Builders of small radio-controlled trail trucks need a position servo to shift gears and lock differentials. It is a sub-micro digital servo: it takes pulses from the receiver and turns a splined shaft to the commanded angle. It works in mud and spray, and often pushes against a jammed linkage. It must drop into existing servo trays and take existing horns.

The buyer makes small geared drives and owns its tools. It can spread the cost of tooling over several years, but assembles by hand at benches with simple jigs. Parts must therefore fit without sorting or shimming. This is a middle-priced product: cost matters, but stripped teeth or a flooded case would cost more in returns.

| Need | Target or limit |
|---|---|
| Yearly volume | 100,000 |
| Tray opening | 23.5 × 12.8 mm |
| Fixings | Two openings, 4 mm across, centres 27.2 mm apart; room for 33 mm overall |
| Depth below mounting face, with lead exit but without the lead's free bend | 22 mm at most |
| Horn | 25-tooth spline, 5.9 mm over teeth, M3 screw |
| Output position | Axis 7.9 mm from the fixing at the lead's end; shaft tip 14.5 mm above mounting face |
| Travel | 120° |
| Stall load | 7 kg at 10 mm radius (0.69 N m), on up to 7.4 V |
| Lasting load | 0.2 N m |
| Speed, unloaded at 6 V | 667°/s (60° in 0.09 s) |
| Supply | 4.8 to 7.4 V from the receiver |
| Command | Servo pulses from 3 V or 5 V receivers |
| Protection | IP66 |
| Mass with lead and plug | 22 g at most |
| Lead | Reaches 250 mm; three-way plug at 2.54 mm pitch |

# The design

**What the jammed linkage asks**

1. **Size the strength for stall.** 7 kg at 10 mm is 7 × 9.81 × 0.010 = 0.69 N m. I take 0.71 N m as the structural load, with 71 N of side load on the horn. The fixings carry that side load too. With the horn pointing to the lead's end, 71 N acts 29.3 mm from the far fixing and puts 71 × 29.3 / 27.2 = 76 N on the near one.

**Fitting the drive into the tray**

2. **Stand the motor beside the output.** The case is 23 × 12.2 mm, and walls of 1.05 mm leave 20.9 × 10.1 mm inside. A 12 mm motor lying lengthwise would leave 8.9 mm, too little for a 9 mm potentiometer, and would need a crown gear. Standing, it keeps every axis parallel. Its flats, 8 mm apart, face the ends; turned a quarter on the same centre, the 10 mm can would leave only 0.6 mm for glue and end wall.

3. **Split the case in three.** The middle case has a 1 mm deck with gears above and motor, potentiometer and board below. A two-part case would need a separate gear plate. Here the deck carries the pins, and the board stays open for soldering until the middle case goes on.

4. **Mould the case in PA6-GF30.** The plastic case weighs about 4 g. Aluminium, at twice the density, would bring the servo near 23 g, over the limit.

**The narrow gap between torque and speed**

5. **Gear down 289:1.** The motor is wound for 36,000 rpm at 6 V, where it stalls at 4.05 mN m and 2.66 A. The board limits current to 2.6 A, which gives 3.96 mN m. I estimate 62% efficiency with grease. Torque then asks for 0.69 / (0.00396 × 0.62) = 281:1 at least; speed allows 216,000 / 667 = 324:1 at most, before friction. Whole tooth counts on workable centres give 289, and so 216,000 / 289 = 747°/s. Friction, still to be measured, may take 10% of that. The same motor wound for 32,000 rpm would reach only 664°/s even without friction. The faster winding gives less torque per ampere, so it needs the higher current limit: at 2.3 A the output would have only 0.63 N m.

6. **Use five meshes.** Four would average 4.1:1. On the 6 mm centres of the last mesh, that pinion would keep about 0.13 mm of metal between tooth root and bore. The last mesh is 10:30 instead, with 0.45 mm there. The meshes are 9:21, 9:42, 14:46, 13:35 and 10:30.

7. **Make the gears of stainless steel 420.** The last mesh carries 0.71 / 0.0045 = 158 N tangentially. Over a 3.4 mm face and 0.3 mm module that is 155 MPa before the tooth-form factor, too much for nylon. The steel is hardened to 50 HRC. Root stress is estimated at 520 MPa and flank pressure at 2,100 MPa, for short stalls only. Jams are frequent, so tooth fatigue and pitting must still be worked out; if they fail, the last mesh needs a wider face.

8. **Share two axes.** The second and fourth gears turn on one 1.5 mm pin. The third runs free on the output's spindle. The first has a 0.8 mm pin beside the motor's pinion. Both pins are held in deck and cover.

**Holding a loaded shaft in a small boss**

9. **Use two bronze bushes.** A 6 × 10 mm ball bearing would pass the spline but leave 0.25 mm between itself and the centre pin. The 7.4 mm bush leaves about 1.5 mm. The bushes are 9.5 mm apart with the last mesh between them.
   - Upper: the 174 N tooth force and 71 N horn load add to about 230 N; over 6 × 1.7 mm, 23 MPa.
   - Lower: about 87 N over 2 × 1.85 mm, 24 MPa. The third gear also presses on the spindle, but partly against the last mesh's force, so this load stays about the same.
   - The 1.98 mm spindle bends at up to about 87 × 5.1 / 0.76 = 580 MPa, which needs the hardened steel. The 0.2 mm radius at its root raises the peak about 1.75 times, to 1,015 MPa. Its fatigue life isn't shown yet, and may call for a larger radius or a thicker spindle.

10. **Stop on a wide block.** The output wheel has teeth over 192°, ending in two shoulders. They meet a block in the cover at ±70°, beyond the commanded ±60°. Stall puts about 167 N on 0.93 × 3.4 mm, or 53 MPa.

11. **Read the output directly.** The spindle's flatted end turns a potentiometer under the deck, so gear play doesn't hide the shaft's angle. Its rotor floats axially and takes no thrust.

**Keeping spray out**

12. **Seal above both bearings.** A 5.8 × 0.6 mm O-ring has 0.465 mm between journal and gland, a 23% squeeze. The horn's thread is blind.

13. **Let plastic set the joint height.** Each silicone gasket is 0.9 mm high in a 0.65 mm groove. The screws close the joint on a land, so gasket squeeze doesn't depend on screw torque. A small O-ring lies under each screw head.

**Power and signal**

14. **Put control on one board.** It is 11.9 × 9.6 × 0.8 mm. A comparator switching at 1.5 V accepts both receiver types. The MOSFET bridge is rated above 5 A, the supply lead at 3 A. Three 26 AWG wires leave through a moulded boot and end in the receiver plug; inside, they run in a slack S. Two short wires reach the motor. None crosses the moving output.

**Making**

- Case parts: injection moulded with draft. Seats for pins, bushes and seal are cored, then reamed in jigs to hold centres within 0.02 mm, because the fine teeth can't accept moulding scatter.
- Gears: metal injection moulded with wheel and pinion in one piece. At this volume the tools pay, and a pinion can run straight into its wheel without hob run-out. Bores are reamed before hardening. Whether all gears fit unsorted is open: a tolerance sum must set their limits against the 0.03 mm backlash.
- Output gear: also metal injection moulded, then turned, tapped, hardened and ground on journal and spindle in one holding.
- Bushes: turned phosphor bronze with coned backs that match the seats' coned ends.
- Gaskets: compression moulded silicone, parted halfway up, clear of the sealing faces.
- Boot: TPE moulded over the flat lead.
- Board: four-layer FR4, assembled in panels.
- Labels: die-cut PET film.
- Bought: motor with brass pinion, potentiometer, dowels, O-rings, screws, cable and plug. Dowel length is held within 0.05 mm because both ends are enclosed.

**Assembly and service**

1. Snap the boot with its lead into the bottom cover; add the lower gasket and motor.
2. Solder potentiometer to board, set both on the pillars, and solder the five wires.
3. Press the spindle bush and centre pin into the middle case. Apply glue to motor and potentiometer, then lower the case.
4. Press in the short pin and lay the upper gasket.
5. Add the greased second, first, third and fourth gears, then the output gear.
6. Fit seal and upper bush in the top cover. Lower it over a thin sleeve that protects the seal from the spline.
7. Drive four 1.2 × 18 mm screws, with their O-rings, from below; add labels and test.

Removing the screws opens the gear room while the side labels still hold the lower joint. The glued motor and potentiometer are not meant for separate replacement.

**Check against the brief**

| Target | Verdict |
|---|---|
| 100,000 a year | Not costed; the chosen processes suit this volume |
| Tray opening | Met: 23.0 × 12.4 mm over labels |
| Fixings and overall length | Met: 4 mm at 27.2 mm; 29.6 mm overall |
| Depth | Met: 19.6 mm with boot |
| Horn and output position | Met: spline, M3, 7.9 mm and 14.5 mm |
| 120° travel | Met: stops leave 10° beyond each end |
| 7 kg at 10 mm | To be tested: 0.71 N m calculated at the current limit, which takes 5.9 V at the motor itself; less below that |
| Lasting 0.2 N m | To be tested for heat: about 0.74 A and 1.2 W while lifting |
| 667°/s | To be tested: 747°/s before friction, which may take 10%; see point 5 |
| Supply | To be tested over 4.8 to 7.4 V |
| 3 V and 5 V receivers | To be tested: designed for pulses of 2.7 to 5 V |
| IP66 | To be tested |
| 22 g | Met: 19 g |
| Lead and plug | Met: about 290 mm outside, 2.54 mm pitch |

There is no clutch. Software cuts stall current to about 0.8 A after half a second, because the motor would otherwise overheat. That still leaves 0.8² × 6 / 2.66 = 1.4 W in it, more than lifting does, so the heat test must include a lasting jam; if it runs too hot, the cut must go deeper. Motor brush noise also needs testing on the board. Lost motion is estimated at 1.7°. Only 0.44 mm of plastic lies above the centre pin's seat; first mouldings must show that it fills and seals, or the pin and seat must be shortened. The screw torque window is narrow, so the driver setting needs tests on first parts.

design.py (build123d, millimetres) builds the pieces and their assembly, and ends with product, the parts list, where each made piece names the folder of its shop programs. Its other words: bodies: what moves as one, the first standing still; joins: how the copies of a body hold; joints: a tree, each at 0 in the pose drawn; couples: gears, screws, belts and cables; cables: drawn only; order: each copy with the way it comes from, and how far; show: about six seconds of the product at work; stands: false if it is held, hung or bolted down; mounted: what a wall, door or bench holds; in_place: wound, tied or threaded where it sits; yearly: how many are made in a year; spec: the ratings, loads, sizes and flows of such a product; drives: what moves each axis; tools: tool points with their payload. Part 1 of 2:

FILE: design.py
"""Micro digital servo: a three-part sealed case, five spur meshes, a potentiometer and a control board."""

from math import acos, atan, atan2, cos, degrees, hypot, pi, radians, sin, sqrt, tan

from build123d import *


# Case. Heights count from its bottom face; the output and the lead are at -x.
LENGTH, WIDTH, CORNER_R = 23, 12.2, 0.4
LOWER_JOINT, UPPER_JOINT, ROOF = 5.4, 14.7, 23.3
ROOF_DROP = 0.5  # from the output axis to the near end
EDGE_R = 0.3
DRAFT, COVER_DRAFT = 0.5, 1
LIFT = 28

# Ears: the sub-micro "2065" mount, two open notches 27.2 apart, seated on the plane of the upper joint
EAR_SPAN, EAR_T = 29.5, 1.8
EAR_TOP = UPPER_JOINT + EAR_T
EAR_RIB_W, EAR_RIB_H, EAR_RIB_R, EAR_BLEND = 1, 1.4, 1.4, 0.2
NOTCH_D, NOTCH_PITCH = 4, 27.2
SEAM_H, SEAM_PROUD, SEAM_SLOPE = 0.4, 0.05, 10  # the mould's seam along both flanks: a step that fades downward
MARK, MARK_DEPTH, COVER_MARK, BOTTOM_MARK_Z = 0.6, 0.05, (-0.3, 19), 1.5  # mould marks in the far flank and the near end

# Boss on the roof
OUTPUT_X, CENTRES = -5.7, 6
PIN_X = OUTPUT_X + CENTRES
BOSS_D, BOSS_TOP = 11, 25.2
LOBE_X, LOBE_R, LOBE_TOP = 0.5, 2.7, 24.7
TIP_LOBE_R, TIP_LOBE_BLEND = 1.1, 0.6
RING_D, RING_TOP, SHAFT_HOLE_D = 7.4, 25.65, 6.15
RAYS, RAY_REACH, RAY_W, RAY_H = 12, 4.9, 0.55, 0.2

# Case joints: the gasket lies in a groove between a land, on which the screws draw the joint home, and a lip that pilots the next part
LAND, GROOVE_W, GROOVE_DEPTH = 0.4, 0.7, 0.65
UPPER_LIP_T, LOWER_LIP_T, LIP_H, LIP_PLAY = 0.5, 0.7, 0.4, 0.05
GASKET_W, GASKET_T, GASKET_R = 0.48, 0.9, 0.23  # squeezed by 28%, it fills 85% of the groove
WALL, FLOOR_T = LAND + GROOVE_W - LIP_PLAY, 0.9
POST_R, INSIDE_R = 1.25, 0.25  # corner posts, and the rounds where wall meets floor

# Case screws; each head squeezes its ring by a fifth against the gland's floor
SCREW_D, SCREW_L, SCREW_PITCH = 1.2, 18, 0.4  # each forms its thread in the top cover over 2.5 diameters
HEAD_D, HEAD_H, HEAD_SINK = 2.2, 0.7, 0.25
SCREW_INSET = 1.5
SCREWS = [(i * (LENGTH / 2 - SCREW_INSET), j * (WIDTH / 2 - SCREW_INSET)) for i in (-1, 1) for j in (-1, 1)]
CLEARANCE_D, PILOT_D, PILOT_TOP = 1.3, 1, 21.2
SCREW_RING, SCREW_GLAND_D, SCREW_GLAND_H = (1.1, 0.3), 1.9, 0.24

# Motor, with its flats toward the ends of the case
MOTOR_X, MOTOR_D, MOTOR_FLATS, MOTOR_L = 5.9, 10, 8, 12
MOTOR_BOSS_D, MOTOR_BOSS_H, MOTOR_SHAFT_D = 3, 0.8, 1
TAB_X, TAB_Y, TAB_Z, TAB_T = 0.5, 2.6, 1.7, 0.2

# Deck and pockets of the middle case, and what the bottom cover holds up against them
DECK_UNDER, DECK_TOP, GEAR_SEAT = 13.3, 14.3, 14.5
MOTOR_REAR = DECK_UNDER - MOTOR_L
PARTITION_T, PARTITION_FOOT = 0.85, 9.7
RIB_T, RIB_OFFSET = 0.8, 1.5
POCKET_PLAY, CRUSH_H = 0.12, 0.2  # for the glue round the motor; of the pips under it, as crushed
PEG_X, PEG_D, PEG_PLAY = -1, 0.7, 0.1

# Potentiometer with a hollow rotor, board and its solder holes
POT_D, POT_FLATS, POT_H, POT_TOP, ROTOR_D = 9, 8, 2.4, 11.8, 3.4
POT_LEG_Y, POT_LEG_PITCH, POT_LEG_D, POT_FOOT_D = 3.3, 1.27, 0.45, 0.9
POT_FOOT = (-6.8, -3.3)
BOARD_Z, BOARD_T, BOARD_GAP, BOARD_END = 6.8, 0.8, 0.25, 1.7
BOARD_TOP = BOARD_Z + BOARD_T
STACK_PLAY = 0.2  # board and potentiometer stand on the bottom cover and stay clear of ledges and deck, so that the screws don't clamp them
PAD_HOLE_D, MOTOR_HOLE_Y = 0.65, 3.5

# Gear train from the motor to the output, 289 to 1: module, pinion, wheel, pressure angle, the pinion's shift (the wheel has as much the other way)
MESHES = [(0.2, 9, 21, 20, 0.4), (0.2, 9, 42, 20, 0.45), (0.2, 14, 46, 20, 0.4), (0.25, 13, 35, 25, 0.35), (0.3, 10, 30, 25, 0.25)]
PINION_ADDENDUM, WHEEL_ADDENDUM, ROOT_CLEARANCE = 0.9, 1, 0.2  # in modules
BACKLASH, BORE_PLAY, BORE_LEAD_IN = 0.03, 0.02, 0.1
FLOAT, FACE_GAP = 0.04, 0.3  # each stack has three thrust faces, so it floats by 0.12 and its wheels stay 0.18 from the other's
FACES = [0.6, 0.9, 1.6, 3.4]  # of the wheels in the four tiers, from the deck up
TIERS = [GEAR_SEAT + FLOAT + sum(FACES[:k]) + k * FACE_GAP for k in range(4)]
GEAR_TOP = TIERS[3] + FACES[3]
CEILING, WHEEL_ROOM = 22.2, 0.17
CENTRE_PIN_D, CENTRE_PIN_L, CENTRE_PIN_Z = 1.5, 12, 12.2
SHORT_PIN_D, SHORT_PIN_L = 0.8, 8
PIN_L_TOLERANCE = 0.05  # both pins are shut in at their ends, so they are ordered to length
PIN_GRIP, PIN_PLAY, PIN_END_PLAY = 0.01, 0.02, 0.1  # in seats that are reamed in jigs, which hold the centres within 0.02
REAMING_STOCK, CHIP_ROOM, DRILL_SLOPE = 0.14, 0.5, tan(radians(31))
HUB_D, PAD_D = 2.8, 2.6  # thrust faces: of the third gear, and round the centre pin

# Output shaft: 25T servo spline, 5.9 over the teeth, tapped M3 for the horn's screw
SPLINE_TEETH, SPLINE_D, SPLINE_ROOT_D, SPLINE_FOOT, SHAFT_TIP = 25, 5.9, 5.35, 26.6, 29.2
SPLINE_LAND, TIP_FACE_D, NOSE_R = 0.2, 4.2, 1
NECK_D, JOURNAL_D, JOURNAL_TOP = 5.3, 5.97, 25.7
HORN_THREAD, HORN_PITCH, THREAD_DEPTH, TAP_DRILL_DEPTH = 3, 0.5, 4.5, 6
TAP_DRILL_D = HORN_THREAD - HORN_PITCH
DRILL_POINT = TAP_DRILL_D / 2 * DRILL_SLOPE

# The output runs in two bushes 9.5 apart: its journal in the cover, its spindle in the deck. The spindle's flatted end turns the potentiometer
UPPER_BUSH, LOWER_BUSH = (6, 7.4, 2), (2, 3.2, 2)  # bore, outside, length
UPPER_BUSH_Z, LOWER_BUSH_Z = GEAR_TOP + FLOAT, GEAR_SEAT - LOWER_BUSH[2]
UPPER_LEAD_IN, LOWER_LEAD_IN, BUSH_GRIP = 0.3, 0.15, 0.04
SPINDLE_D, SPINDLE_FOOT, SPINDLE_LEAD_IN = LOWER_BUSH[0] - BORE_PLAY, 9.2, 0.3
KEY_FLAT, KEY_TOP, KEY_GRIP = 0.6, 12.2, 0.03
OUTPUT_HUB_D, JOURNAL_ROOT_R = 7.2, 0.2
SHAFT_RING, SHAFT_GLAND_D, SHAFT_GLAND_H = (5.8, 0.6), 6.9, 0.75  # above the upper bush, so that both bearings lie inside the seal
SHAFT_GLAND_Z = UPPER_BUSH_Z + UPPER_BUSH[2]
SEAL_LEAD_IN, SEAL_LEAD_ANGLE, SEAL_BLEND_R, SEAL_EDGE_R = 0.5, 20, 0.5, 0.1  # the journal's end leads the ring on, to ISO 3601-2
SEAL_LEAD_D = JOURNAL_D - 2 * SEAL_LEAD_IN * tan(radians(SEAL_LEAD_ANGLE))  # under the bore that the ring has in its gland
UPPER_SHOULDER, LOWER_SHOULDER = (UPPER_BUSH[1] - SHAFT_GLAND_D) / 2, 0.4  # the bushes' backs are coned like the floors of their seats
TRAVEL, HARD_STOP, SHOULDER_ANGLE, STOP_R = 60, 70, 96, 3.8  # the angles count to each side of +x
STOP_ANGLE = 2 * (180 - SHOULDER_ANGLE - HARD_STOP)

# Boot, lead and plug; a rounded rectangle is given as length, width and corner radius
BOOT_X, BOOT_L, BOOT, BOOT_BOW = -7.7, 4.9, (3.8, 6.5, 0.5), 0.8
BOOT_COLLAR, BOOT_COLLAR_H = (4.4, 7.2, 0.7), 1
BOOT_NECK, BOOT_BARB, BOOT_BARB_H = (2.6, 5.2, 0.9), (3.6, 6.2, 1.4), 1.1
BOOT_TOP, NECK_GRIP = FLOOR_T + BOOT_BARB_H, 0.25
WIRE_D, WIRE_PITCH, WEB_T, CORE_D, MOTOR_WIRE_D = 1.2, 1.27, 0.4, 0.5, 0.7
SLACK_R = (BOARD_Z - BOOT_TOP) / 2  # the lead's two bends between boot and board
COIL_R, COIL_PITCH, COIL_TURNS = 3.9, 5, 10.5
LEAD_BEND_R, LEAD_SPREAD, LEAD_SPLIT = 8, 1.6, 8
PLUG_L, PLUG_W, PLUG_T, PLUG_PITCH = 14.2, 7.9, 2.6, 2.54  # JR servo plug, for 0.64 square pins at 2.54
PLUG_GRIP_L, PLUG_STEP, PLUG_WAY, PLUG_NOSE = 5, 0.1, 1.7, 0.8

FILM_T = 0.1
SIDE_LABEL, SIDE_LABEL_Z = (21.9, 13.6, 0.6), 7.75
TOP_LABEL, TOP_LABEL_X = (3.7, 9, 0.5), 8.6

UP = (Align.CENTER, Align.CENTER, Align.MIN)
ABOVE, BELOW = [0, 0, 1], [0, 0, -1]
WAYS = (1, 0, -1)  # white, red, black


def polar(radius, angle):
    return radius * cos(radians(angle)), radius * sin(radians(angle))


def centre_distance(mesh):
    module, pinion, wheel, *_ = mesh
    return module * (pinion + wheel) / 2


def wheel_tip(stage):
    module, _, teeth, _, shift = MESHES[stage]
    return module * (teeth / 2 + WHEEL_ADDENDUM - shift)


def short_pin_place():
    """Where the first gear meshes with both the motor's pinion and the second gear."""
    to_motor, to_pin, span = centre_distance(MESHES[0]), centre_distance(MESHES[1]), MOTOR_X - PIN_X
    x, y = polar(to_pin, degrees(acos((span**2 + to_pin**2 - to_motor**2) / (2 * span * to_pin))))
    return PIN_X + x, y


SHORT_PIN = short_pin_place()
AXES = [(MOTOR_X, 0), SHORT_PIN, (PIN_X, 0), (OUTPUT_X, 0), (PIN_X, 0), (OUTPUT_X, 0)]  # motor, four gears, output
DECK_BORES = [  # axis, diameter, foot
    (AXES[0], MOTOR_BOSS_D + PIN_PLAY, DECK_UNDER),
    (AXES[1], SHORT_PIN_D - PIN_GRIP, DECK_UNDER),
    (AXES[2], CENTRE_PIN_D - PIN_GRIP, CENTRE_PIN_Z),
    (AXES[3], LOWER_BUSH[1] - BUSH_GRIP, LOWER_BUSH_Z + LOWER_SHOULDER * DRILL_SLOPE),
]
COVER_BORES = [  # axis, diameter, mouth, top
    (AXES[1], SHORT_PIN_D + PIN_PLAY, TIERS[3], DECK_UNDER + SHORT_PIN_L + PIN_END_PLAY),
    (AXES[2], CENTRE_PIN_D + PIN_PLAY, CEILING, CENTRE_PIN_Z + CENTRE_PIN_L + PIN_END_PLAY),
    (AXES[3], UPPER_BUSH[1] - BUSH_GRIP, CEILING, SHAFT_GLAND_Z - UPPER_SHOULDER * DRILL_SLOPE),
    (AXES[3], SHAFT_GLAND_D, CEILING, SHAFT_GLAND_Z + SHAFT_GLAND_H),
]


def gear_angles():
    """How far each gear is turned so that its pinion stands in the gaps of the next wheel."""
    angles = [0]
    for (_, pinion, wheel, *_), (x0, y0), (x1, y1) in reversed(list(zip(MESHES, AXES, AXES[1:]))):
        line = degrees(atan2(y0 - y1, x0 - x1))
        angles.insert(0, (line + 180 + 180 / pinion - (angles[0] - line) * wheel / pinion) % (360 / pinion))
    return angles


def level(z):
    return Plane.XY.offset(z)


def involute_teeth(module, teeth, pressure_angle, shift, addendum, dedendum):
    """A spur gear's outline, with a tooth on +x. Each gap ends in one full round from flank to flank."""
    pitch_r, pressure = module * teeth / 2, radians(pressure_angle)
    base_r, tip_r, lowest_r = pitch_r * cos(pressure), pitch_r + module * (shift + addendum), pitch_r + module * (shift - dedendum)
    thickness = module * (pi / 2 + 2 * shift * tan(pressure)) - BACKLASH / 2
    base_half = thickness / (2 * pitch_r) + tan(pressure) - pressure

    def flank(roll, at, side):
        return polar(base_r * hypot(1, roll), at + side * degrees(base_half - roll + atan(roll)))

    def root_under(roll):
        """The root's radius if its round leaves the flanks at this roll angle."""
        to_middle = pi / teeth - base_half + roll
        return base_r * (1 / cos(to_middle) - tan(to_middle) + roll)

    tip = sqrt((tip_r / base_r) ** 2 - 1)
    foot = min((tip * k / 100 for k in range(100)), key=lambda roll: abs(root_under(roll) - lowest_r))
    step = 360 / teeth
    with BuildSketch() as outline:
        with BuildLine():
            for at in (k * step for k in range(teeth)):
                for side in (-1, 1):
                    ThreePointArc(*[flank(roll, at, side) for roll in (foot, (foot + 2 * tip) / 3, tip)])
                ThreePointArc(flank(tip, at, -1), polar(tip_r, at), flank(tip, at, 1))
                ThreePointArc(flank(foot, at, 1), polar(lowest_r, at + step / 2), flank(foot, at + step, -1))
        make_face()
    return outline.sketch


def pinion_outline(stage):
    module, teeth, _, pressure_angle, shift = MESHES[stage]
    return involute_teeth(module, teeth, pressure_angle, shift, PINION_ADDENDUM, WHEEL_ADDENDUM + ROOT_CLEARANCE)


def wheel_outline(stage):
    module, _, teeth, pressure_angle, shift = MESHES[stage]
    return involute_teeth(module, teeth, pressure_angle, -shift, WHEEL_ADDENDUM, PINION_ADDENDUM + ROOT_CLEARANCE)


def spline_outline():
    step, land = 360 / SPLINE_TEETH, degrees(SPLINE_LAND / SPLINE_D)
    corners = [(SPLINE_ROOT_D, land / 2 - step / 2), (SPLINE_D, -land), (SPLINE_D, land), (SPLINE_ROOT_D, step / 2 - land / 2)]
    with BuildSketch() as outline:
        Polygon(*[polar(d / 2, k * step + a) for k in range(SPLINE_TEETH) for d, a in corners], align=None)
    return outline.sketch


def flatted(d, flats, turn=0):
    """A circle with two flats, which face x before it is turned."""
    with BuildSketch() as outline:
        Circle(d / 2)
        Rectangle(flats, d + 1, rotation=turn, mode=Mode.INTERSECT)
    return outline.sketch


def sector(radius, angle, turn=0):
    with BuildSketch() as outline:
        with BuildLine():
            arc = CenterArc((0, 0), radius, turn - angle / 2, angle)
            Polyline(arc @ 1, (0, 0), arc @ 0)
        make_face()
    return outline.sketch


def case_outline(inset=0, corner_r=CORNER_R):
    with BuildSketch() as outline:
        RectangleRounded(LENGTH - 2 * inset, WIDTH - 2 * inset, corner_r)
    return outline.sketch


def inner_outline(inset=0, post_r=POST_R):
    """Along the inside of the walls and round the four corner posts, and inset from there."""
    with BuildSketch() as outline:
        Rectangle(LENGTH - 2 * (WALL + inset), WIDTH - 2 * (WALL + inset))
        with Locations(*SCREWS):
            Circle(post_r + inset, mode=Mode.SUBTRACT)
        fillet(outline.vertices(), CORNER_R)
    return outline.sketch


def groove_outline():
    with BuildSketch() as outline:
        add(case_outline(LAND, SCREW_INSET - LAND))
        add(inner_outline(LIP_PLAY), mode=Mode.SUBTRACT)
    return outline.sketch


def room_outline(end, inset=0):
    """The room for potentiometer and board: round about the output axis, and cut off square at the near wall and at x = end."""
    width, start = WIDTH - 2 * (WALL + inset), WALL + inset - LENGTH / 2
    with BuildSketch() as outline:
        with Locations((OUTPUT_X + LENGTH / 2, 0)):
            SlotCenterToCenter(LENGTH, width)
        with Locations((start, 0)):
            Rectangle(end - start, WIDTH, align=(Align.MIN, Align.CENTER), mode=Mode.INTERSECT)
    return outline.sketch


def motor_pocket():
    return Pos(MOTOR_X, 0) * flatted(MOTOR_D + 2 * POCKET_PLAY, MOTOR_FLATS + 2 * POCKET_PLAY)


def rounded(size, less=0):
    with BuildSketch() as outline:
        RectangleRounded(size[0] - less, size[1] - less, size[2] - less / 2)
    return outline.sketch


def bowed(size):
    """A rounded rectangle whose side toward -x is an arc."""
    x, y, flank_end = size[0] / 2, size[1] / 2, BOOT_BOW - size[0] / 2
    with BuildSketch() as outline:
        with BuildLine():
            Polyline((flank_end, -y), (x, -y), (x, y), (flank_end, y))
            ThreePointArc((flank_end, y), (-x, 0), (flank_end, -y))
        make_face()
        fillet(outline.vertices(), size[2])
    return outline.sketch


def edges_at(builder, z):
    return builder.edges().filter_by(Plane.XY).filter_by_position(Axis.Z, z - 0.001, z + 0.001)


def cover_skin():
    """The top cover from outside: roof, ears with their ribs and notches, boss, lobes, ring and rays."""
    half, reach, rib_top = LENGTH / 2, EAR_SPAN / 2, EAR_TOP + EAR_RIB_H

    def lean(x, z):
        return x - (z - EAR_TOP) * tan(radians(COVER_DRAFT)) * (1 if x > 0 else -1), z

    with BuildPart() as skin:
        with BuildSketch(Plane.XZ) as side:
            Polygon(lean(-reach, EAR_TOP), lean(reach, EAR_TOP), lean(reach, rib_top), lean(half, rib_top), lean(half, ROOF),
                    (OUTPUT_X, ROOF), lean(-half, ROOF - ROOF_DROP), lean(-half, rib_top), lean(-reach, rib_top), align=None)
            fillet([v for v in side.vertices() if abs(v.Y - rib_top) < 0.01 and abs(v.X) < half], EAR_RIB_R)
            fillet([v for v in side.vertices() if abs(v.X - OUTPUT_X) < 0.01], 30)
        extrude(amount=WIDTH, both=True)
        with BuildSketch(level(EAR_TOP)):
            Rectangle(EAR_SPAN + 2, WIDTH)
        extrude(amount=ROOF - EAR_TOP + 1, taper=COVER_DRAFT, mode=Mode.INTERSECT)
        flanks = skin.faces().sort_by(Axis.Y)
        rims = [e for f in (flanks[0], flanks[-1]) for e in f.edges() if e.center().Z > EAR_TOP + 0.01]
        brows = [e for e in skin.edges().filter_by(Axis.Y) if e.center().Z > EAR_TOP + 0.01 and (abs(e.center().X) > reach - 1 or e.center().Z > ROOF - 1 and abs(e.center().X) > half - 1)]
        fillet(rims + brows, EDGE_R)
        with BuildSketch(level(EAR_TOP)):
            RectangleRounded(EAR_SPAN, WIDTH, CORNER_R)
        extrude(amount=-EAR_T, taper=DRAFT)

        # the trough between each ear's ribs, and its notch
        with BuildSketch(level(EAR_TOP)):
            with Locations((-reach, 0), (reach, 0)):
                Rectangle(EAR_SPAN - LENGTH, WIDTH - 2 * EAR_RIB_W)
        extrude(amount=EAR_RIB_H + EAR_RIB_R + 1, taper=-COVER_DRAFT, mode=Mode.SUBTRACT)
        fillet([e for e in edges_at(skin, EAR_TOP).filter_by(Axis.X) if abs(e.center().Y) < WIDTH / 2 - EDGE_R], EAR_BLEND)
        with Locations((-NOTCH_PITCH / 2, 0, UPPER_JOINT), (NOTCH_PITCH / 2, 0, UPPER_JOINT)):
            Cylinder(NOTCH_D / 2, EAR_T, align=UP, mode=Mode.SUBTRACT)
        fillet([e for e in skin.edges(Select.LAST) if abs(e.center().Z - EAR_TOP + EAR_T / 2) < 0.1 and abs(e.center().Y) < NOTCH_D], EAR_BLEND)

        # the mould's seam and its mark
        with BuildSketch(level(EAR_TOP)):
            add(rounded((EAR_SPAN, WIDTH, CORNER_R), -2 * SEAM_PROUD))
            Rectangle(2 * EAR_SPAN, WIDTH - 1.5 * EAR_RIB_W, mode=Mode.SUBTRACT)
        extrude(amount=-SEAM_H, taper=SEAM_SLOPE)
        with Locations(Location((COVER_MARK[0], lean(WIDTH / 2, COVER_MARK[1])[0] - MARK_DEPTH, COVER_MARK[1]), (-90, 0, 0))):
            Cone(MARK / 4, MARK, 3 * MARK_DEPTH, align=UP, mode=Mode.SUBTRACT)

        # boss with the small lobe over the centre pin, and the teardrop under it
        foot = ROOF - ROOF_DROP - 0.3
        with BuildSketch(level(foot)) as boss:
            with Locations((OUTPUT_X, 0)):
                Circle(BOSS_D / 2)
            with Locations((PIN_X - CENTRES / 2, 0)):
                SlotCenterToCenter(CENTRES, 2 * TIP_LOBE_R)
            fillet([v for v in boss.vertices() if OUTPUT_X < v.X < PIN_X - 0.1], TIP_LOBE_BLEND)
        extrude(amount=BOSS_TOP - foot, taper=COVER_DRAFT)
        fillet(edges_at(skin, BOSS_TOP), EDGE_R)
        drop_r = BOSS_D / 2 - 0.05
        tangent = degrees(acos((drop_r - LOBE_R) / (LOBE_X - OUTPUT_X)))
        (x0, y0), (x1, y1) = polar(drop_r, tangent), polar(LOBE_R, tangent)
        with BuildPart():
            with BuildSketch(level(foot)):
                with BuildLine():
                    ThreePointArc((OUTPUT_X + x0, y0), (OUTPUT_X - drop_r, 0), (OUTPUT_X + x0, -y0))
                    ThreePointArc((LOBE_X + x1, -y1), (LOBE_X + LOBE_R, 0), (LOBE_X + x1, y1))
                    for way in (-1, 1):
                        Line((OUTPUT_X + x0, way * y0), (LOBE_X + x1, way * y1))
                make_face()
            lobe = extrude(amount=LOBE_TOP - foot, taper=COVER_DRAFT)
            fillet(edges_at(lobe, LOBE_TOP), EDGE_R)

        with BuildPart():
            with BuildSketch(level(BOSS_TOP - RAY_H)):
                with Locations((OUTPUT_X, 0)), PolarLocations(RAY_REACH - 1, RAYS):
                    SlotOverall(2, RAY_W)
            rays = extrude(amount=2 * RAY_H)
            fillet(edges_at(rays, BOSS_TOP + RAY_H), RAY_H + 0.05)
        with Locations((OUTPUT_X, 0, BOSS_TOP)):
            Cylinder(RING_D / 2, RING_TOP - BOSS_TOP, align=UP)
        fillet(edges_at(skin, RING_TOP), RAY_H)
    return skin.part


def make_top_cover(stock=0):
    """stock: what is left on the diameter of the seats for reaming."""
    wall_middle, room_h = (WIDTH - WALL) / 2, CEILING - UPPER_JOINT
    with BuildPart() as cover:
        add(cover_skin())
        extrude(level(CEILING) * inner_outline(room_h * tan(radians(DRAFT))), amount=-room_h, taper=-DRAFT, mode=Mode.SUBTRACT)
        fillet(edges_at(cover, CEILING), INSIDE_R)

        # the walls are hollowed where a wheel comes close
        for axis, radius, top in ((AXES[1], wheel_tip(0), TIERS[2]), (AXES[3], wheel_tip(2), CEILING)):
            with Locations((*axis, UPPER_JOINT)):
                Cone(radius + WHEEL_ROOM, radius + WHEEL_ROOM - (top - UPPER_JOINT) * tan(radians(DRAFT)), top - UPPER_JOINT, align=UP, mode=Mode.SUBTRACT)

        # the stop block hangs from the roof along the end wall
        with BuildSketch(level(TIERS[3])):
            with Locations((OUTPUT_X, 0)):
                add(sector((LENGTH - WALL) / 2 + OUTPUT_X, STOP_ANGLE, 180))
                Circle(STOP_R, mode=Mode.SUBTRACT)
        extrude(amount=CEILING - TIERS[3])

        # a boss holds the short pin's top above the fourth wheel; its rib reaches down to keep the first gear in place
        with BuildSketch(level(TIERS[3])):
            with Locations(SHORT_PIN):
                Circle(SHORT_PIN_D / 2 + RIB_T)
        extrude(amount=CEILING - TIERS[3], taper=-DRAFT)
        keeper_z, keeper_y = TIERS[1] + FACES[1] + 2 * FLOAT, SHORT_PIN[1] + SHORT_PIN_D
        with BuildSketch(level(keeper_z)):
            with Locations((SHORT_PIN[0], keeper_y)):
                Rectangle(RIB_T, wall_middle - keeper_y, align=(Align.CENTER, Align.MIN))
        extrude(amount=CEILING - keeper_z, taper=-DRAFT)

        # seats of the two pins, the bush and the seal, each with a lead-in and ending in the drill's cone, and the shaft's hole
        for axis, d, mouth, top in COVER_BORES:
            seat_r = (d - stock) / 2
            with BuildSketch(Plane.XZ.offset(-axis[1]).shift_origin((*axis, 0))):
                Polygon((0, mouth), (d / 2 + 0.15, mouth), (seat_r, mouth + 0.3), (seat_r, top), (0, top + seat_r * DRILL_SLOPE), align=None)
            revolve(axis=Axis((*axis, 0), (0, 0, 1)), mode=Mode.SUBTRACT)
        with Locations((OUTPUT_X, 0, SHAFT_GLAND_Z)):
            Cylinder(SHAFT_HOLE_D / 2, RING_TOP - SHAFT_GLAND_Z, align=UP, mode=Mode.SUBTRACT)
        with Locations(*[Location((x, y, UPPER_JOINT), (180, 0, 0)) for x, y in SCREWS]):
            CounterSinkHole(PILOT_D / 2, CLEARANCE_D / 2, PILOT_TOP - UPPER_JOINT, 40)
    return cover.part


def make_middle_case(stock=0):
    lip_top, rebate_z = UPPER_JOINT + LIP_H, LOWER_JOINT + LIP_H + 2 * LIP_PLAY
    with BuildPart() as case:
        extrude(level(UPPER_JOINT) * case_outline(), amount=LOWER_JOINT - UPPER_JOINT, taper=DRAFT)
        chamfer(edges_at(case, UPPER_JOINT), LIP_PLAY)

        # the upper joint's lip and groove, the well for the gears, and the rooms below the deck
        extrude(level(UPPER_JOINT) * inner_outline(LIP_PLAY), amount=LIP_H)
        chamfer(edges_at(case, lip_top), 0.15)
        extrude(level(UPPER_JOINT) * groove_outline(), amount=-GROOVE_DEPTH, mode=Mode.SUBTRACT)
        extrude(level(DECK_TOP) * inner_outline(LIP_PLAY + UPPER_LIP_T), amount=lip_top - DECK_TOP, mode=Mode.SUBTRACT)
        extrude(level(LOWER_JOINT) * room_outline(MOTOR_X), amount=DECK_UNDER - LOWER_JOINT, taper=DRAFT, mode=Mode.SUBTRACT)
        fillet(edges_at(case, DECK_UNDER), INSIDE_R)
        extrude(level(LOWER_JOINT) * motor_pocket(), amount=DECK_UNDER - LOWER_JOINT, taper=DRAFT, mode=Mode.SUBTRACT)
        extrude(level(LOWER_JOINT) * inner_outline(), amount=rebate_z - LOWER_JOINT, mode=Mode.SUBTRACT)

        # a partition against the motor's flat; four ribs key the potentiometer and end as the board's ledges
        with BuildSketch(level(PARTITION_FOOT)):
            with Locations((MOTOR_X - MOTOR_FLATS / 2 - POCKET_PLAY, 0)):
                Rectangle(PARTITION_T, WIDTH - WALL, align=(Align.MAX, Align.CENTER))
        extrude(amount=DECK_UNDER - PARTITION_FOOT, taper=-DRAFT)
        rib_in, rib_out, ledge = POT_FLATS / 2 + POCKET_PLAY, (WIDTH - WALL) / 2, BOARD_TOP + STACK_PLAY
        with BuildSketch(level(ledge)):
            with Locations((OUTPUT_X, 0)), GridLocations(2 * RIB_OFFSET, rib_in + rib_out, 2, 2):
                Rectangle(RIB_T, rib_out - rib_in)
        extrude(amount=DECK_UNDER - ledge, taper=-DRAFT)
        chamfer([e for e in edges_at(case, ledge).filter_by(Axis.X) if abs(e.center().Y) < rib_in + 0.01], 0.3)

        # bosses for the two pins and the lower bush, and the four bores that set the gears' centres
        for axis, d, foot, top in ((AXES[1], 2 * SHORT_PIN_D + 0.2, DECK_TOP, GEAR_SEAT), (AXES[2], PAD_D, CENTRE_PIN_Z - CHIP_ROOM - RIB_T, GEAR_SEAT),
                                   (AXES[3], LOWER_BUSH[1] + 2 * WALL, POT_TOP + STACK_PLAY, DECK_TOP)):
            with Locations((*axis, foot)):
                Cylinder(d / 2, top - foot, align=UP)
        for axis, d, foot in DECK_BORES:
            with Locations((*axis, foot)):
                Cylinder((d - stock) / 2, GEAR_SEAT - foot, align=UP, mode=Mode.SUBTRACT)
        for (axis, d, _), mouth in zip(DECK_BORES[1:], (GEAR_SEAT, GEAR_SEAT, DECK_TOP)):
            with Locations((*axis, mouth - 0.2)):
                Cone(d / 2 - 0.1, d / 2 + 0.1, 0.2, align=UP, mode=Mode.SUBTRACT)
        with Locations((PIN_X, 0, CENTRE_PIN_Z - CHIP_ROOM)):
            Cylinder((CENTRE_PIN_D - PIN_GRIP - REAMING_STOCK) / 2, CHIP_ROOM, align=UP, mode=Mode.SUBTRACT)
        with Locations((MOTOR_X, 0, DECK_UNDER)):
            Cone(MOTOR_BOSS_D / 2 + 0.2, MOTOR_BOSS_D / 2 - 0.1, 0.4, align=UP, mode=Mode.SUBTRACT)
        (_, seat_d, seat_foot), hole_r = DECK_BORES[3], LOWER_BUSH[1] / 2 - LOWER_SHOULDER
        with BuildSketch(Plane.XZ.shift_origin((OUTPUT_X, 0, 0))):
            Polygon((0, POT_TOP), (hole_r, POT_TOP), (hole_r, LOWER_BUSH_Z), ((seat_d - stock) / 2, seat_foot), (0, seat_foot), align=None)
        revolve(axis=Axis((OUTPUT_X, 0, 0), (0, 0, 1)), mode=Mode.SUBTRACT)
        with Locations(*[(x, y, LOWER_JOINT) for x, y in SCREWS]):
            Cylinder(CLEARANCE_D / 2, UPPER_JOINT - LOWER_JOINT, align=UP, mode=Mode.SUBTRACT)
    return case.part


PEG_Y = WIDTH / 2 - WALL - LIP_PLAY - PEG_D / 2


def make_bottom_cover():
    lip_top, groove_floor = LOWER_JOINT + LIP_H, LOWER_JOINT - GROOVE_DEPTH
    with BuildPart() as cover:
        extrude(level(LOWER_JOINT) * case_outline(), amount=-LOWER_JOINT, taper=DRAFT)
        fillet(edges_at(cover, 0), EDGE_R)
        with BuildSketch(Plane.YZ.offset((LOWER_JOINT - BOTTOM_MARK_Z) * tan(radians(DRAFT)) + MARK_DEPTH - LENGTH / 2)):
            with Locations((0, BOTTOM_MARK_Z)):
                Rectangle(MARK, MARK)
        extrude(amount=-2 * MARK_DEPTH, taper=-45, mode=Mode.SUBTRACT)

        # lip, groove and room; beside the motor the lip is left out and the can backs the gasket, and behind it the lip ends at the joint's face
        extrude(level(LOWER_JOINT) * inner_outline(LIP_PLAY), amount=LIP_H)
        chamfer(edges_at(cover, lip_top), 0.15)
        extrude(level(LOWER_JOINT) * groove_outline(), amount=-GROOVE_DEPTH, mode=Mode.SUBTRACT)
        extrude(level(lip_top) * inner_outline(LIP_PLAY + LOWER_LIP_T), amount=FLOOR_T - lip_top, taper=DRAFT, mode=Mode.SUBTRACT)
        fillet(edges_at(cover, FLOOR_T), INSIDE_R)
        extrude(level(lip_top) * motor_pocket(), amount=FLOOR_T - lip_top, taper=DRAFT, mode=Mode.SUBTRACT)
        with BuildSketch(level(groove_floor)):
            with Locations((MOTOR_X - MOTOR_D / 4, 0)):
                Rectangle(MOTOR_D, WIDTH, align=(Align.MIN, Align.CENTER))
            Rectangle(2 * LENGTH, MOTOR_D / 2, mode=Mode.SUBTRACT)
            add(case_outline(LAND, SCREW_INSET - LAND), mode=Mode.INTERSECT)
        extrude(amount=lip_top - groove_floor, mode=Mode.SUBTRACT)
        with Locations((MOTOR_X, 0, LOWER_JOINT)):
            Box(MOTOR_D, MOTOR_D, LIP_H, align=(Align.MIN, Align.CENTER, Align.MIN), mode=Mode.SUBTRACT)

        # three pips on a ring press the motor against the deck
        with BuildSketch(level(FLOOR_T)):
            with Locations((MOTOR_X, 0)):
                Circle(MOTOR_BOSS_D)
                Circle(MOTOR_BOSS_D - RIB_T, mode=Mode.SUBTRACT)
        extrude(amount=MOTOR_REAR - CRUSH_H - FLOOR_T)
        with Locations((MOTOR_X, 0, MOTOR_REAR - CRUSH_H)), PolarLocations(MOTOR_BOSS_D - RIB_T / 2, 3):
            Cone(RIB_T / 2 - 0.05, RIB_T / 4, CRUSH_H, align=UP)

        # four pillars hold the board under its ledges, and two pegs enter its notches
        pillar_in, pillar_out = POT_FLATS / 2 + POCKET_PLAY, WIDTH / 2 - WALL - LIP_PLAY - 0.02
        with BuildSketch(level(BOARD_Z)):
            for x, length in ((OUTPUT_X, RIB_T), (PEG_X, 2 * RIB_T)):
                with Locations((x, 0)), GridLocations(0, pillar_in + pillar_out, 1, 2):
                    Rectangle(length, pillar_out - pillar_in)
        extrude(amount=FLOOR_T - BOARD_Z)
        with Locations((PEG_X, -PEG_Y, BOARD_Z), (PEG_X, PEG_Y, BOARD_Z)):
            Cone(PEG_D / 2 - 0.03, PEG_D / 2 - 0.1, BOARD_T, align=UP)

        extrude(Pos(BOOT_X, 0) * rounded(BOOT_NECK, NECK_GRIP), amount=FLOOR_T, mode=Mode.SUBTRACT)
        with Locations(*SCREWS):
            Cylinder(HEAD_D / 2 + 0.05, HEAD_SINK, align=UP, mode=Mode.SUBTRACT)
            Cylinder(SCREW_GLAND_D / 2, HEAD_SINK + SCREW_GLAND_H, align=UP, mode=Mode.SUBTRACT)
            Cylinder(CLEARANCE_D / 2, lip_top, align=UP, mode=Mode.SUBTRACT)
    return cover.part


def make_gasket():
    """A cord round the joint, with an eye at each corner that shuts the screw's hole off from the inside."""
    inset = LAND + (GROOVE_W - GASKET_W) / 2
    with BuildPart() as gasket:
        with BuildSketch():
            add(case_outline(inset, SCREW_INSET - inset))
            add(inner_outline(inset + GASKET_W - WALL, SCREW_INSET + WALL - 2 * inset - GASKET_W), mode=Mode.SUBTRACT)
        extrude(amount=GASKET_T)
        fillet(gasket.edges().filter_by(Plane.XY), GASKET_R)
        with Locations(*SCREWS):
            Hole(SCREW_D / 2)
    return gasket.part


def output_height(z):
    """A height in the case, as the output gear counts it from its wheel's underside."""
    return z - TIERS[3]


def key_outline(grip=0):
    """The flatted end of the output's spindle."""
    with BuildSketch() as outline:
        Circle((SPINDLE_D - grip) / 2)
        with Locations((KEY_FLAT - grip / 2, 0)):
            Rectangle(SPINDLE_D, 2 * SPINDLE_D, align=(Align.MIN, Align.CENTER), mode=Mode.SUBTRACT)
    return outline.sketch


def make_output_gear():
    tip, foot, shoulder, key_top, end = (output_height(z) for z in (SHAFT_TIP, SPLINE_FOOT, JOURNAL_TOP, KEY_TOP, SPINDLE_FOOT))
    with BuildPart() as gear:
        extrude(level(foot) * spline_outline(), amount=tip - foot)
        with BuildSketch(Plane.XZ) as nose:
            Polygon((0, foot), (NECK_D / 2, foot), (TIP_FACE_D / 2 + NOSE_R, foot + 0.2), (TIP_FACE_D / 2 + NOSE_R, tip), (0, tip), align=None)
            fillet(nose.vertices().group_by(Axis.X)[-1].sort_by(Axis.Y)[-1], NOSE_R)
        revolve(mode=Mode.INTERSECT)
        with BuildSketch(Plane.XZ) as journal:
            blend, edge = (JOURNAL_D / 2, shoulder - SEAL_LEAD_IN), (SEAL_LEAD_D / 2, shoulder)
            Polygon((0, FACES[3]), (JOURNAL_D / 2, FACES[3]), blend, edge, (NECK_D / 2, shoulder), (NECK_D / 2, foot), (0, foot), align=None)
            for corner, radius in ((blend, SEAL_BLEND_R), (edge, SEAL_EDGE_R)):
                fillet(journal.vertices().sort_by_distance((*corner, 0))[0], radius)
        revolve()

        # the wheel has teeth where the pinion reaches, and ends in two shoulders that meet the stop block
        pitch = 360 / MESHES[4][2]
        with BuildSketch():
            add(wheel_outline(4))
            for side in (-1, 1):
                add(sector(wheel_tip(4), pitch, side * (SHOULDER_ANGLE - pitch / 2)))
            add(sector(WIDTH, 360 - 2 * SHOULDER_ANGLE, 180), mode=Mode.SUBTRACT)
            Circle(OUTPUT_HUB_D / 2)
        extrude(amount=FACES[3])

        # the spindle carries the third gear, runs in the lower bush and keys the potentiometer
        with Locations((0, 0, key_top)):
            Cylinder(SPINDLE_D / 2, -key_top, align=UP)
        extrude(level(end) * key_outline(), amount=key_top - end)
        chamfer(edges_at(gear, end), SPINDLE_LEAD_IN)
        for z, d in ((FACES[3], JOURNAL_D), (0, SPINDLE_D)):
            fillet([e for e in edges_at(gear, z) if abs(e.length - pi * d) < 0.01], JOURNAL_ROOT_R)

        # the horn's thread is blind, so that no water passes
        with Locations((0, 0, tip)):
            Hole(TAP_DRILL_D / 2, TAP_DRILL_DEPTH)
            Hole(HORN_THREAD / 2, THREAD_DEPTH)
        with Locations(Location((0, 0, tip - TAP_DRILL_DEPTH), (180, 0, 0))):
            Cone(TAP_DRILL_D / 2, 0, DRILL_POINT, align=UP, mode=Mode.SUBTRACT)
    return gear.part


def gear_bore(d, height, top_lead_in=BORE_LEAD_IN):
    """What a gear's bore takes away, with a lead-in at both ends."""
    r = d / 2
    with BuildPart() as bore:
        with BuildSketch(Plane.XZ):
            Polygon((0, 0), (r + BORE_LEAD_IN, 0), (r, BORE_LEAD_IN), (r, height - top_lead_in), (r + top_lead_in, height), (0, height), align=None)
        revolve()
    return bore.part


def make_first_gear():
    pinion = TIERS[1] - TIERS[0]
    with BuildPart() as gear:
        extrude(pinion_outline(1), amount=pinion)
        extrude(level(pinion) * wheel_outline(0), amount=FACES[1])
        add(gear_bore(SHORT_PIN_D + BORE_PLAY, pinion + FACES[1]), mode=Mode.SUBTRACT)
    return gear.part


def make_second_gear():
    height = TIERS[2] - FLOAT - TIERS[0]
    with BuildPart() as gear:
        extrude(wheel_outline(1), amount=FACES[0])
        extrude(pinion_outline(2), amount=height)
        add(gear_bore(CENTRE_PIN_D + BORE_PLAY, height), mode=Mode.SUBTRACT)
    return gear.part


def make_third_gear():
    """Its plain hub stands out at both ends, and passes the output's end thrust on to the lower bush."""
    hub, height = TIERS[1] - TIERS[0], TIERS[3] - FLOAT - TIERS[0]
    with BuildPart() as gear:
        Cylinder(HUB_D / 2, height, align=UP)
        extrude(level(hub) * wheel_outline(2), amount=FACES[1])
        extrude(level(hub) * pinion_outline(3), amount=height - hub - 0.1)
        add(gear_bore(SPINDLE_D + BORE_PLAY, height, JOURNAL_ROOT_R), mode=Mode.SUBTRACT)
    return gear.part

def make_fourth_gear():
    height = CEILING - FLOAT - TIERS[2]
    with BuildPart() as gear:
        extrude(wheel_outline(3), amount=FACES[2])
        extrude(pinion_outline(4), amount=height)
        add(gear_bore(CENTRE_PIN_D + BORE_PLAY, height), mode=Mode.SUBTRACT)
    return gear.part


def bush(size, lead_in, shoulder):
    """Stands on its thrust face."""
    bore_r, outer_r, length = size[0] / 2, size[1] / 2, size[2]
    with BuildPart() as part:
        with BuildSketch(Plane.XZ):
            Polygon((bore_r + lead_in, 0), (outer_r, 0), (outer_r, length - shoulder * DRILL_SLOPE), (outer_r - shoulder, length), (bore_r, length), (bore_r, lead_in), align=None)
        revolve()
    return part.part


def make_output_bush():
    return bush(UPPER_BUSH, UPPER_LEAD_IN, UPPER_SHOULDER)


def make_spindle_bush():
    return bush(LOWER_BUSH, LOWER_LEAD_IN, LOWER_SHOULDER)


def cable_outline():
    """The flat cable's section: three wires and their web."""
    with BuildSketch() as outline:
        with GridLocations(0, WIRE_PITCH, 1, len(WAYS)):
            Circle(WIRE_D / 2)
        Rectangle(WEB_T, 2 * WIRE_PITCH)
    return outline.sketch


def make_cable_boot():
    with BuildPart() as boot:
        extrude(level(-BOOT_COLLAR_H) * Pos(-0.1, 0) * bowed(BOOT), amount=BOOT_COLLAR_H - BOOT_L, taper=1)
        fillet(edges_at(boot, -BOOT_L), EDGE_R)
        extrude(Pos(-0.1, 0) * bowed(BOOT_COLLAR), amount=-BOOT_COLLAR_H)
        fillet(max(boot.faces().filter_by(Plane.XY).filter_by_position(Axis.Z, -BOOT_COLLAR_H - 0.01, -BOOT_COLLAR_H + 0.01), key=lambda f: f.area).outer_wire().edges(), EAR_BLEND)
        extrude(rounded(BOOT_NECK), amount=FLOOR_T)
        extrude(level(FLOOR_T) * rounded(BOOT_BARB), amount=BOOT_BARB_H, taper=30)
        extrude(level(-BOOT_L) * cable_outline(), amount=BOOT_L + BOOT_TOP, mode=Mode.SUBTRACT)
    return boot.part


LEAD_HOLES = [(TAB_X, way * WIRE_PITCH) for way in WAYS]  # beside the potentiometer, where the iron reaches them
POT_HOLES = [(OUTPUT_X - way * POT_LEG_PITCH, POT_LEG_Y) for way in WAYS]
MOTOR_HOLES = [(TAB_X, MOTOR_HOLE_Y), (TAB_X, -MOTOR_HOLE_Y)]
MOTOR_TABS = [(TAB_X, TAB_Y), (TAB_X, -TAB_Y)]


def board_outline():
    with BuildSketch() as outline:
        add(room_outline(BOARD_END, BOARD_GAP))
        with Locations((PEG_X, 0)), GridLocations(0, WIDTH - 2 * (WALL + BOARD_GAP), 1, 2):
            Circle(WIDTH / 2 - WALL - BOARD_GAP - PEG_Y + PEG_D / 2 + PEG_PLAY, mode=Mode.SUBTRACT)
    return outline.sketch


def make_control_board():
    with BuildPart() as board:
        extrude(board_outline(), amount=BOARD_T)
        with Locations(*LEAD_HOLES, *POT_HOLES, *MOTOR_HOLES):
            Hole(PAD_HOLE_D / 2)
    return board.part


def make_side_label():
    with BuildPart() as label:
        extrude(rounded(SIDE_LABEL), amount=FILM_T)
    return label.part


def make_top_label():
    with BuildPart() as label:
        extrude(rounded(TOP_LABEL), amount=FILM_T)
    return label.part


# Bought parts

def make_motor():
    """Can and end cap, with the front face on z = 0 and two solder tabs at the rear."""
    with BuildPart() as motor:
        extrude(flatted(MOTOR_D, MOTOR_FLATS), amount=-MOTOR_L)
        fillet(edges_at(motor, 0), EDGE_R)
        with Locations((0, 0, -MOTOR_L - 0.3)):
            Cylinder(MOTOR_BOSS_D / 2, MOTOR_L + 0.3 + MOTOR_BOSS_H, align=UP)
        with Locations(*[(x - MOTOR_X - 0.5, y, TAB_Z - DECK_UNDER) for x, y in MOTOR_TABS]):
            Box(2.5, 1, TAB_T, align=(Align.MIN, Align.CENTER, Align.MAX))
        with Locations((0, 0, MOTOR_BOSS_H)):
            Cylinder(MOTOR_SHAFT_D / 2 + 0.01, MOTOR_L + MOTOR_BOSS_H, align=(Align.CENTER, Align.CENTER, Align.MAX), mode=Mode.SUBTRACT)
    return motor.part


def make_motor_shaft():
    with BuildPart() as shaft:
        with Locations((0, 0, FLOAT - MOTOR_L)):
            Cylinder(MOTOR_SHAFT_D / 2, MOTOR_L - FLOAT + TIERS[1] + FACES[1] - DECK_UNDER, align=UP)
        chamfer(shaft.edges().sort_by(Axis.Z)[-1], 0.1)
    return shaft.part


def make_motor_pinion():
    """Cut brass; it comes on the motor, flush with the shaft's end."""
    with BuildPart() as pinion:
        extrude(pinion_outline(0), amount=FACES[1])
        Hole(MOTOR_SHAFT_D / 2)
    return pinion.part


def make_potentiometer():
    """Body, three shouldered legs and a foot, on which it stands on the board; its top face is z = 0."""
    legs = [(x - OUTPUT_X, y) for x, y in POT_HOLES]
    with BuildPart() as pot:
        extrude(flatted(POT_D, POT_FLATS, 90), amount=-POT_H)
        chamfer(edges_at(pot, 0), EDGE_R)
        Hole(ROTOR_D / 2 + 0.02)
        with Locations(*[(x, y, BOARD_TOP - POT_TOP) for x, y in (*legs, (POT_FOOT[0] - OUTPUT_X, POT_FOOT[1]))]):
            Cylinder(POT_FOOT_D / 2, POT_TOP - POT_H - BOARD_TOP, align=UP)
        with Locations(*[(x, y, BOARD_Z - 0.5 - POT_TOP) for x, y in legs]):
            Cylinder(POT_LEG_D / 2, BOARD_T + 0.5, align=UP)
    return pot.part


def make_potentiometer_rotor():
    """Its D-hole grips the spindle without play; it floats along the axis, so no thrust reaches the track."""
    with BuildPart() as rotor:
        with Locations((0, 0, -POT_H)):
            Cylinder(ROTOR_D / 2, POT_H - 0.2, align=UP)
        extrude(key_outline(KEY_GRIP), amount=-POT_H, mode=Mode.SUBTRACT)
        chamfer(edges_at(rotor, -0.2).filter_by(lambda e: e.length < pi * SPINDLE_D), 0.3)
    return rotor.part


def dowel(d, length):
    with BuildPart() as pin:
        Cylinder(d / 2, length, align=UP)
        chamfer(pin.edges().filter_by(GeomType.CIRCLE), d / 10)
    return pin.part


def make_centre_pin():
    return dowel(CENTRE_PIN_D, CENTRE_PIN_L)


def make_short_pin():
    return dowel(SHORT_PIN_D, SHORT_PIN_L)


def o_ring(bore, cord):
    with BuildPart() as ring:
        Torus((bore + cord) / 2, cord / 2)
    return ring.part


def make_shaft_o_ring():
    return o_ring(*SHAFT_RING)


def make_screw_o_ring():
    return o_ring(*SCREW_RING)


def make_case_screw():
    with BuildPart() as screw:
        Cylinder(SCREW_D / 2, SCREW_L, align=(Align.CENTER, Align.CENTER, Align.MAX))
        chamfer(edges_at(screw, -SCREW_L), 0.2)
        Cylinder(HEAD_D / 2, HEAD_H, align=UP)
        fillet(edges_at(screw, HEAD_H), 0.4)
        with BuildSketch(level(HEAD_H)):
            Rectangle(1.2, 0.3)
            Rectangle(0.3, 1.2)
        extrude(amount=-0.4, mode=Mode.SUBTRACT)
    return screw.part


def make_plug_housing():
    """Lies along +x from its rear face, with the latch windows up."""
    along = (Align.MIN, Align.CENTER, Align.CENTER)
    ways = [(0, way * PLUG_PITCH, 0) for way in WAYS]
    with BuildPart() as plug:
        Box(PLUG_L, PLUG_W, PLUG_T, align=along)
        chamfer(plug.edges().filter_by(Axis.X).group_by(Axis.Z)[0], 0.5)  # these key it in the receiver
        Box(PLUG_GRIP_L, PLUG_W + 2 * PLUG_STEP, PLUG_T + 2 * PLUG_STEP, align=along)
        with Locations(*ways):
            Box(PLUG_L - PLUG_NOSE, PLUG_WAY, PLUG_WAY, align=along, mode=Mode.SUBTRACT)
        with BuildSketch(Plane.YZ.offset(PLUG_L)):
            with GridLocations(PLUG_PITCH, 0, len(WAYS), 1):
                Rectangle(PLUG_WAY, PLUG_WAY)
        extrude(amount=-PLUG_NOSE, taper=28, mode=Mode.SUBTRACT)
        with Locations(*[(PLUG_GRIP_L + 1, y, PLUG_T / 2) for _, y, _ in ways]):
            Box(5.4, PLUG_WAY, PLUG_T - PLUG_WAY + 0.1, align=along, mode=Mode.SUBTRACT)
        with Locations(*[(PLUG_GRIP_L + 1, y, PLUG_WAY / 2 + 0.2) for _, y, _ in ways]):
            Box(3.4, PLUG_WAY - 0.5, 0.4, align=along)
        with Locations(*[(PLUG_GRIP_L + 3.6, y, PLUG_WAY / 2 - 0.15) for _, y, _ in ways]):
            Box(0.8, PLUG_WAY - 0.5, 0.4, align=along)
    return plug.part


def make_plug_socket():
    """A crimp barrel, a web and a box for the pin, as they lie in the housing."""
    along, box_x = (Align.MIN, Align.CENTER, Align.CENTER), PLUG_GRIP_L + 4.4
    with BuildPart() as socket:
        with BuildSketch(Plane.YZ.offset(1)):
            Circle(PLUG_WAY / 2 - 0.02)
            Circle(WIRE_D / 2, mode=Mode.SUBTRACT)
        extrude(amount=PLUG_GRIP_L - 1)
        with Locations((PLUG_GRIP_L - 1, 0, 0.12 - PLUG_WAY / 2)):
            Box(box_x - PLUG_GRIP_L + 1, 1, 0.2, align=along)
        with BuildSketch(Plane.YZ.offset(box_x)):
            Rectangle(PLUG_WAY - 0.04, PLUG_WAY - 0.04)
            Rectangle(0.64, 0.64, mode=Mode.SUBTRACT)
        extrude(amount=PLUG_L - PLUG_NOSE - box_x)
    return socket.part


PLUG_Z = PLUG_T / 2 + PLUG_STEP
BOW_R = COIL_TURNS * COIL_PITCH / pi
PLUG_Y = BOW_R - LEAD_SPLIT


def lead_wire(way):
    """From its stripped end in the board through a slack S and the boot, round the coil and into the plug; the origin is the bow's middle."""
    def on_coil(turns):
        up, out = polar(COIL_R, 360 * turns)
        bow = 180 * turns / COIL_TURNS + degrees(way * WIRE_PITCH / (BOW_R + out))
        x, y = polar(BOW_R + out, -90 - bow)
        return Vector(x, y, PLUG_Z + COIL_R + up)

    boot_x, coil_top = BOOT_X - OUTPUT_X, PLUG_Z + 2 * COIL_R
    board_x, run_z = TAB_X - OUTPUT_X, LIFT + BOOT_TOP + SLACK_R
    start, run_start, run_end, in_boot, drop = ((x, way * WIRE_PITCH, z) for x, z in (
        (board_x, LIFT + BOARD_Z), (board_x - SLACK_R, run_z), (boot_x + SLACK_R, run_z), (boot_x, LIFT + BOOT_TOP), (boot_x, coil_top + LEAD_BEND_R)))
    aside, below = polar(way * LEAD_SPREAD, 45)
    mouth, end = ((way * PLUG_PITCH, PLUG_Y - depth, PLUG_Z) for depth in (0, PLUG_GRIP_L))
    quarters = [k / 4 for k in range(round(4 * COIL_TURNS) + 1)]
    stations = [(drop, (0, 0, -1)), ((boot_x / 2 - aside, -LEAD_BEND_R, coil_top - below), (0, -1, 0)),
                *[(on_coil(t), (on_coil(t + 0.01) - on_coil(t - 0.01)).normalized()) for t in quarters], (mouth, (0, -1, 0))]
    with BuildPart() as wire:
        with BuildLine() as route:
            TangentArc(start, run_start, tangent=BELOW)
            Line(run_start, run_end)
            TangentArc(run_end, in_boot, tangent=(-1, 0, 0))
            Line(in_boot, drop)
            for (here, heading), (there, next_heading) in zip(stations, stations[1:]):
                Spline(here, there, tangents=(heading, next_heading))
            Line(mouth, end)
        with BuildSketch(Plane(start)):
            Circle(WIRE_D / 2)
        sweep(path=route.line)
        with Locations(start):
            Cylinder(CORE_D / 2, BOARD_T + 0.2, align=UP)
        if way == 0:
            with Locations((boot_x, 0, LIFT - BOOT_L)):
                Box(WEB_T, 2 * WIRE_PITCH - WIRE_D + 0.06, BOOT_L + BOOT_TOP - 0.1, align=UP)
    return wire.part


def make_signal_wire():
    return lead_wire(WAYS[0])


def make_supply_wire():
    return lead_wire(WAYS[1])


def make_ground_wire():
    return lead_wire(WAYS[2])


def in_case(x=0, y=0, z=0):
    return x, y, z + LIFT


def motor_wire(hole, tab):
    """From the board's pad to the motor's tab."""
    return [["case", in_case(*place, z), BELOW] for place, z in ((hole, BOARD_Z), (tab, TAB_Z))]


if __name__ == "__main__":
    turn = gear_angles()
    gasket, side_label, screw, screw_ring, socket = make_gasket(), make_side_label(), make_case_screw(), make_screw_o_ring(), make_plug_socket()
    gasket_z = -(GROOVE_DEPTH + GASKET_T) / 2
    assembly = Compound(children=[
        Location(in_case()) * make_middle_case(),  # Middle case-1
        Location(in_case()) * make_top_cover(),  # Top cover-1
        Location(in_case()) * make_bottom_cover(),  # Bottom cover-1
        *[Location(in_case(z=z + gasket_z)) * gasket for z in (UPPER_JOINT, LOWER_JOINT)],  # Gasket
        *[Location(in_case(x, y, HEAD_SINK), (180, 0, 0)) * screw for x, y in SCREWS],  # Case screw
        *[Location(in_case(x, y, HEAD_SINK + SCREW_GLAND_H / 2)) * screw_ring for x, y in SCREWS],  # Screw O-ring
        Location(in_case(OUTPUT_X, 0, UPPER_BUSH_Z)) * make_output_bush(),  # Output bush-1
        Location(in_case(OUTPUT_X, 0, GEAR_SEAT), (180, 0, 0)) * make_spindle_bush(),  # Spindle bush-1
        Location(in_case(OUTPUT_X, 0, SHAFT_GLAND_Z + SHAFT_GLAND_H / 2)) * make_shaft_o_ring(),  # Shaft O-ring-1
        Location(in_case(OUTPUT_X, 0, TIERS[3])) * make_output_gear(),  # Output gear-1
        Location(in_case(*AXES[4], TIERS[2]), (0, 0, turn[4])) * make_fourth_gear(),  # Fourth gear-1
        Location(in_case(*AXES[3], TIERS[0]), (0, 0, turn[3])) * make_third_gear(),  # Third gear-1
        Location(in_case(*AXES[2], TIERS[0]), (0, 0, turn[2])) * make_second_gear(),  # Second gear-1
        Location(in_case(*AXES[1], TIERS[0]), (0, 0, turn[1])) * make_first_gear(),  # First gear-1
        Location(in_case(*AXES[0], TIERS[1]), (0, 0, turn[0])) * make_motor_pinion(),  # Motor pinion-1
        Location(in_case(PIN_X, 0, CENTRE_PIN_Z)) * make_centre_pin(),  # Centre pin-1
        Location(in_case(*SHORT_PIN, DECK_UNDER)) * make_short_pin(),  # Short pin-1
        Location(in_case(MOTOR_X, 0, DECK_UNDER)) * make_motor(),  # Motor-1
        Location(in_case(MOTOR_X, 0, DECK_UNDER)) * make_motor_shaft(),  # Motor shaft-1
        Location(in_case(OUTPUT_X, 0, POT_TOP)) * make_potentiometer(),  # Potentiometer-1
        Location(in_case(OUTPUT_X, 0, POT_TOP)) * make_potentiometer_rotor(),  # Potentiometer rotor-1
        Location(in_case(z=BOARD_Z)) * make_control_board(),  # Control board-1
        Location(in_case(BOOT_X)) * make_cable_boot(),  # Cable boot-1
        *[Location(in_case(0, side * WIDTH / 2, SIDE_LABEL_Z), (-90 * side, 0, 0)) * side_label for side in (-1, 1)],  # Side label
        Location(in_case(TOP_LABEL_X, 0, ROOF)) * make_top_label(),  # Top label-1
        Location((OUTPUT_X, 0, 0)) * make_signal_wire(),  # Signal wire-1
        Location((OUTPUT_X, 0, 0)) * make_supply_wire(),  # Supply wire-1
        Location((OUTPUT_X, 0, 0)) * make_ground_wire(),  # Ground wire-1
        Location((OUTPUT_X, PLUG_Y, PLUG_Z), (0, 0, -90)) * make_plug_housing(),  # Plug housing-1
        *[Location((OUTPUT_X + way * PLUG_PITCH, PLUG_Y, PLUG_Z), (0, 0, -90)) * socket for way in WAYS],  # Plug socket
    ])

BLUE, DARK_BLUE = "#3b6bab plastic", "#365c9f plastic"
WHITE, RED, BLACK = "#e4e2e8 plastic", "#c42d3c plastic", "#232325 plastic"
MOTOR = "brushed DC motor 10 x 8 x 12 with brass pinion m0.2 x 9, NdFeB magnets, 6 V, wound for 36000 rpm, stall 4.05 mN m at 2.66 A, to 7.4 V"
POT = "servo potentiometer 9 mm, 5 kilohm linear, 220 degrees, hollow rotor for a 2 mm D shaft, 0.4 end float"
PLUG = "JR servo plug, three ways, with crimp sockets, 3 A"
LEAD = {"Signal wire": WHITE, "Supply wire": RED, "Ground wire": BLACK}
LEAD_WIRES = [f"{wire}-1" for wire in LEAD]
GEAR_STEEL = {"material": "stainless steel 420", "finish": "stainless steel"}
TRAIN = [("motor", "Motor pinion-1"), ("first gear", "First gear-1"), ("second gear", "Second gear-1"),
         ("third gear", "Third gear-1"), ("fourth gear", "Fourth gear-1"), ("output", "Output gear-1")]


def copies(name, count):
    return [f"{name}-{k + 1}" for k in range(count)]


product = {
    "name": "Micro digital servo",
    "yearly": 100000,
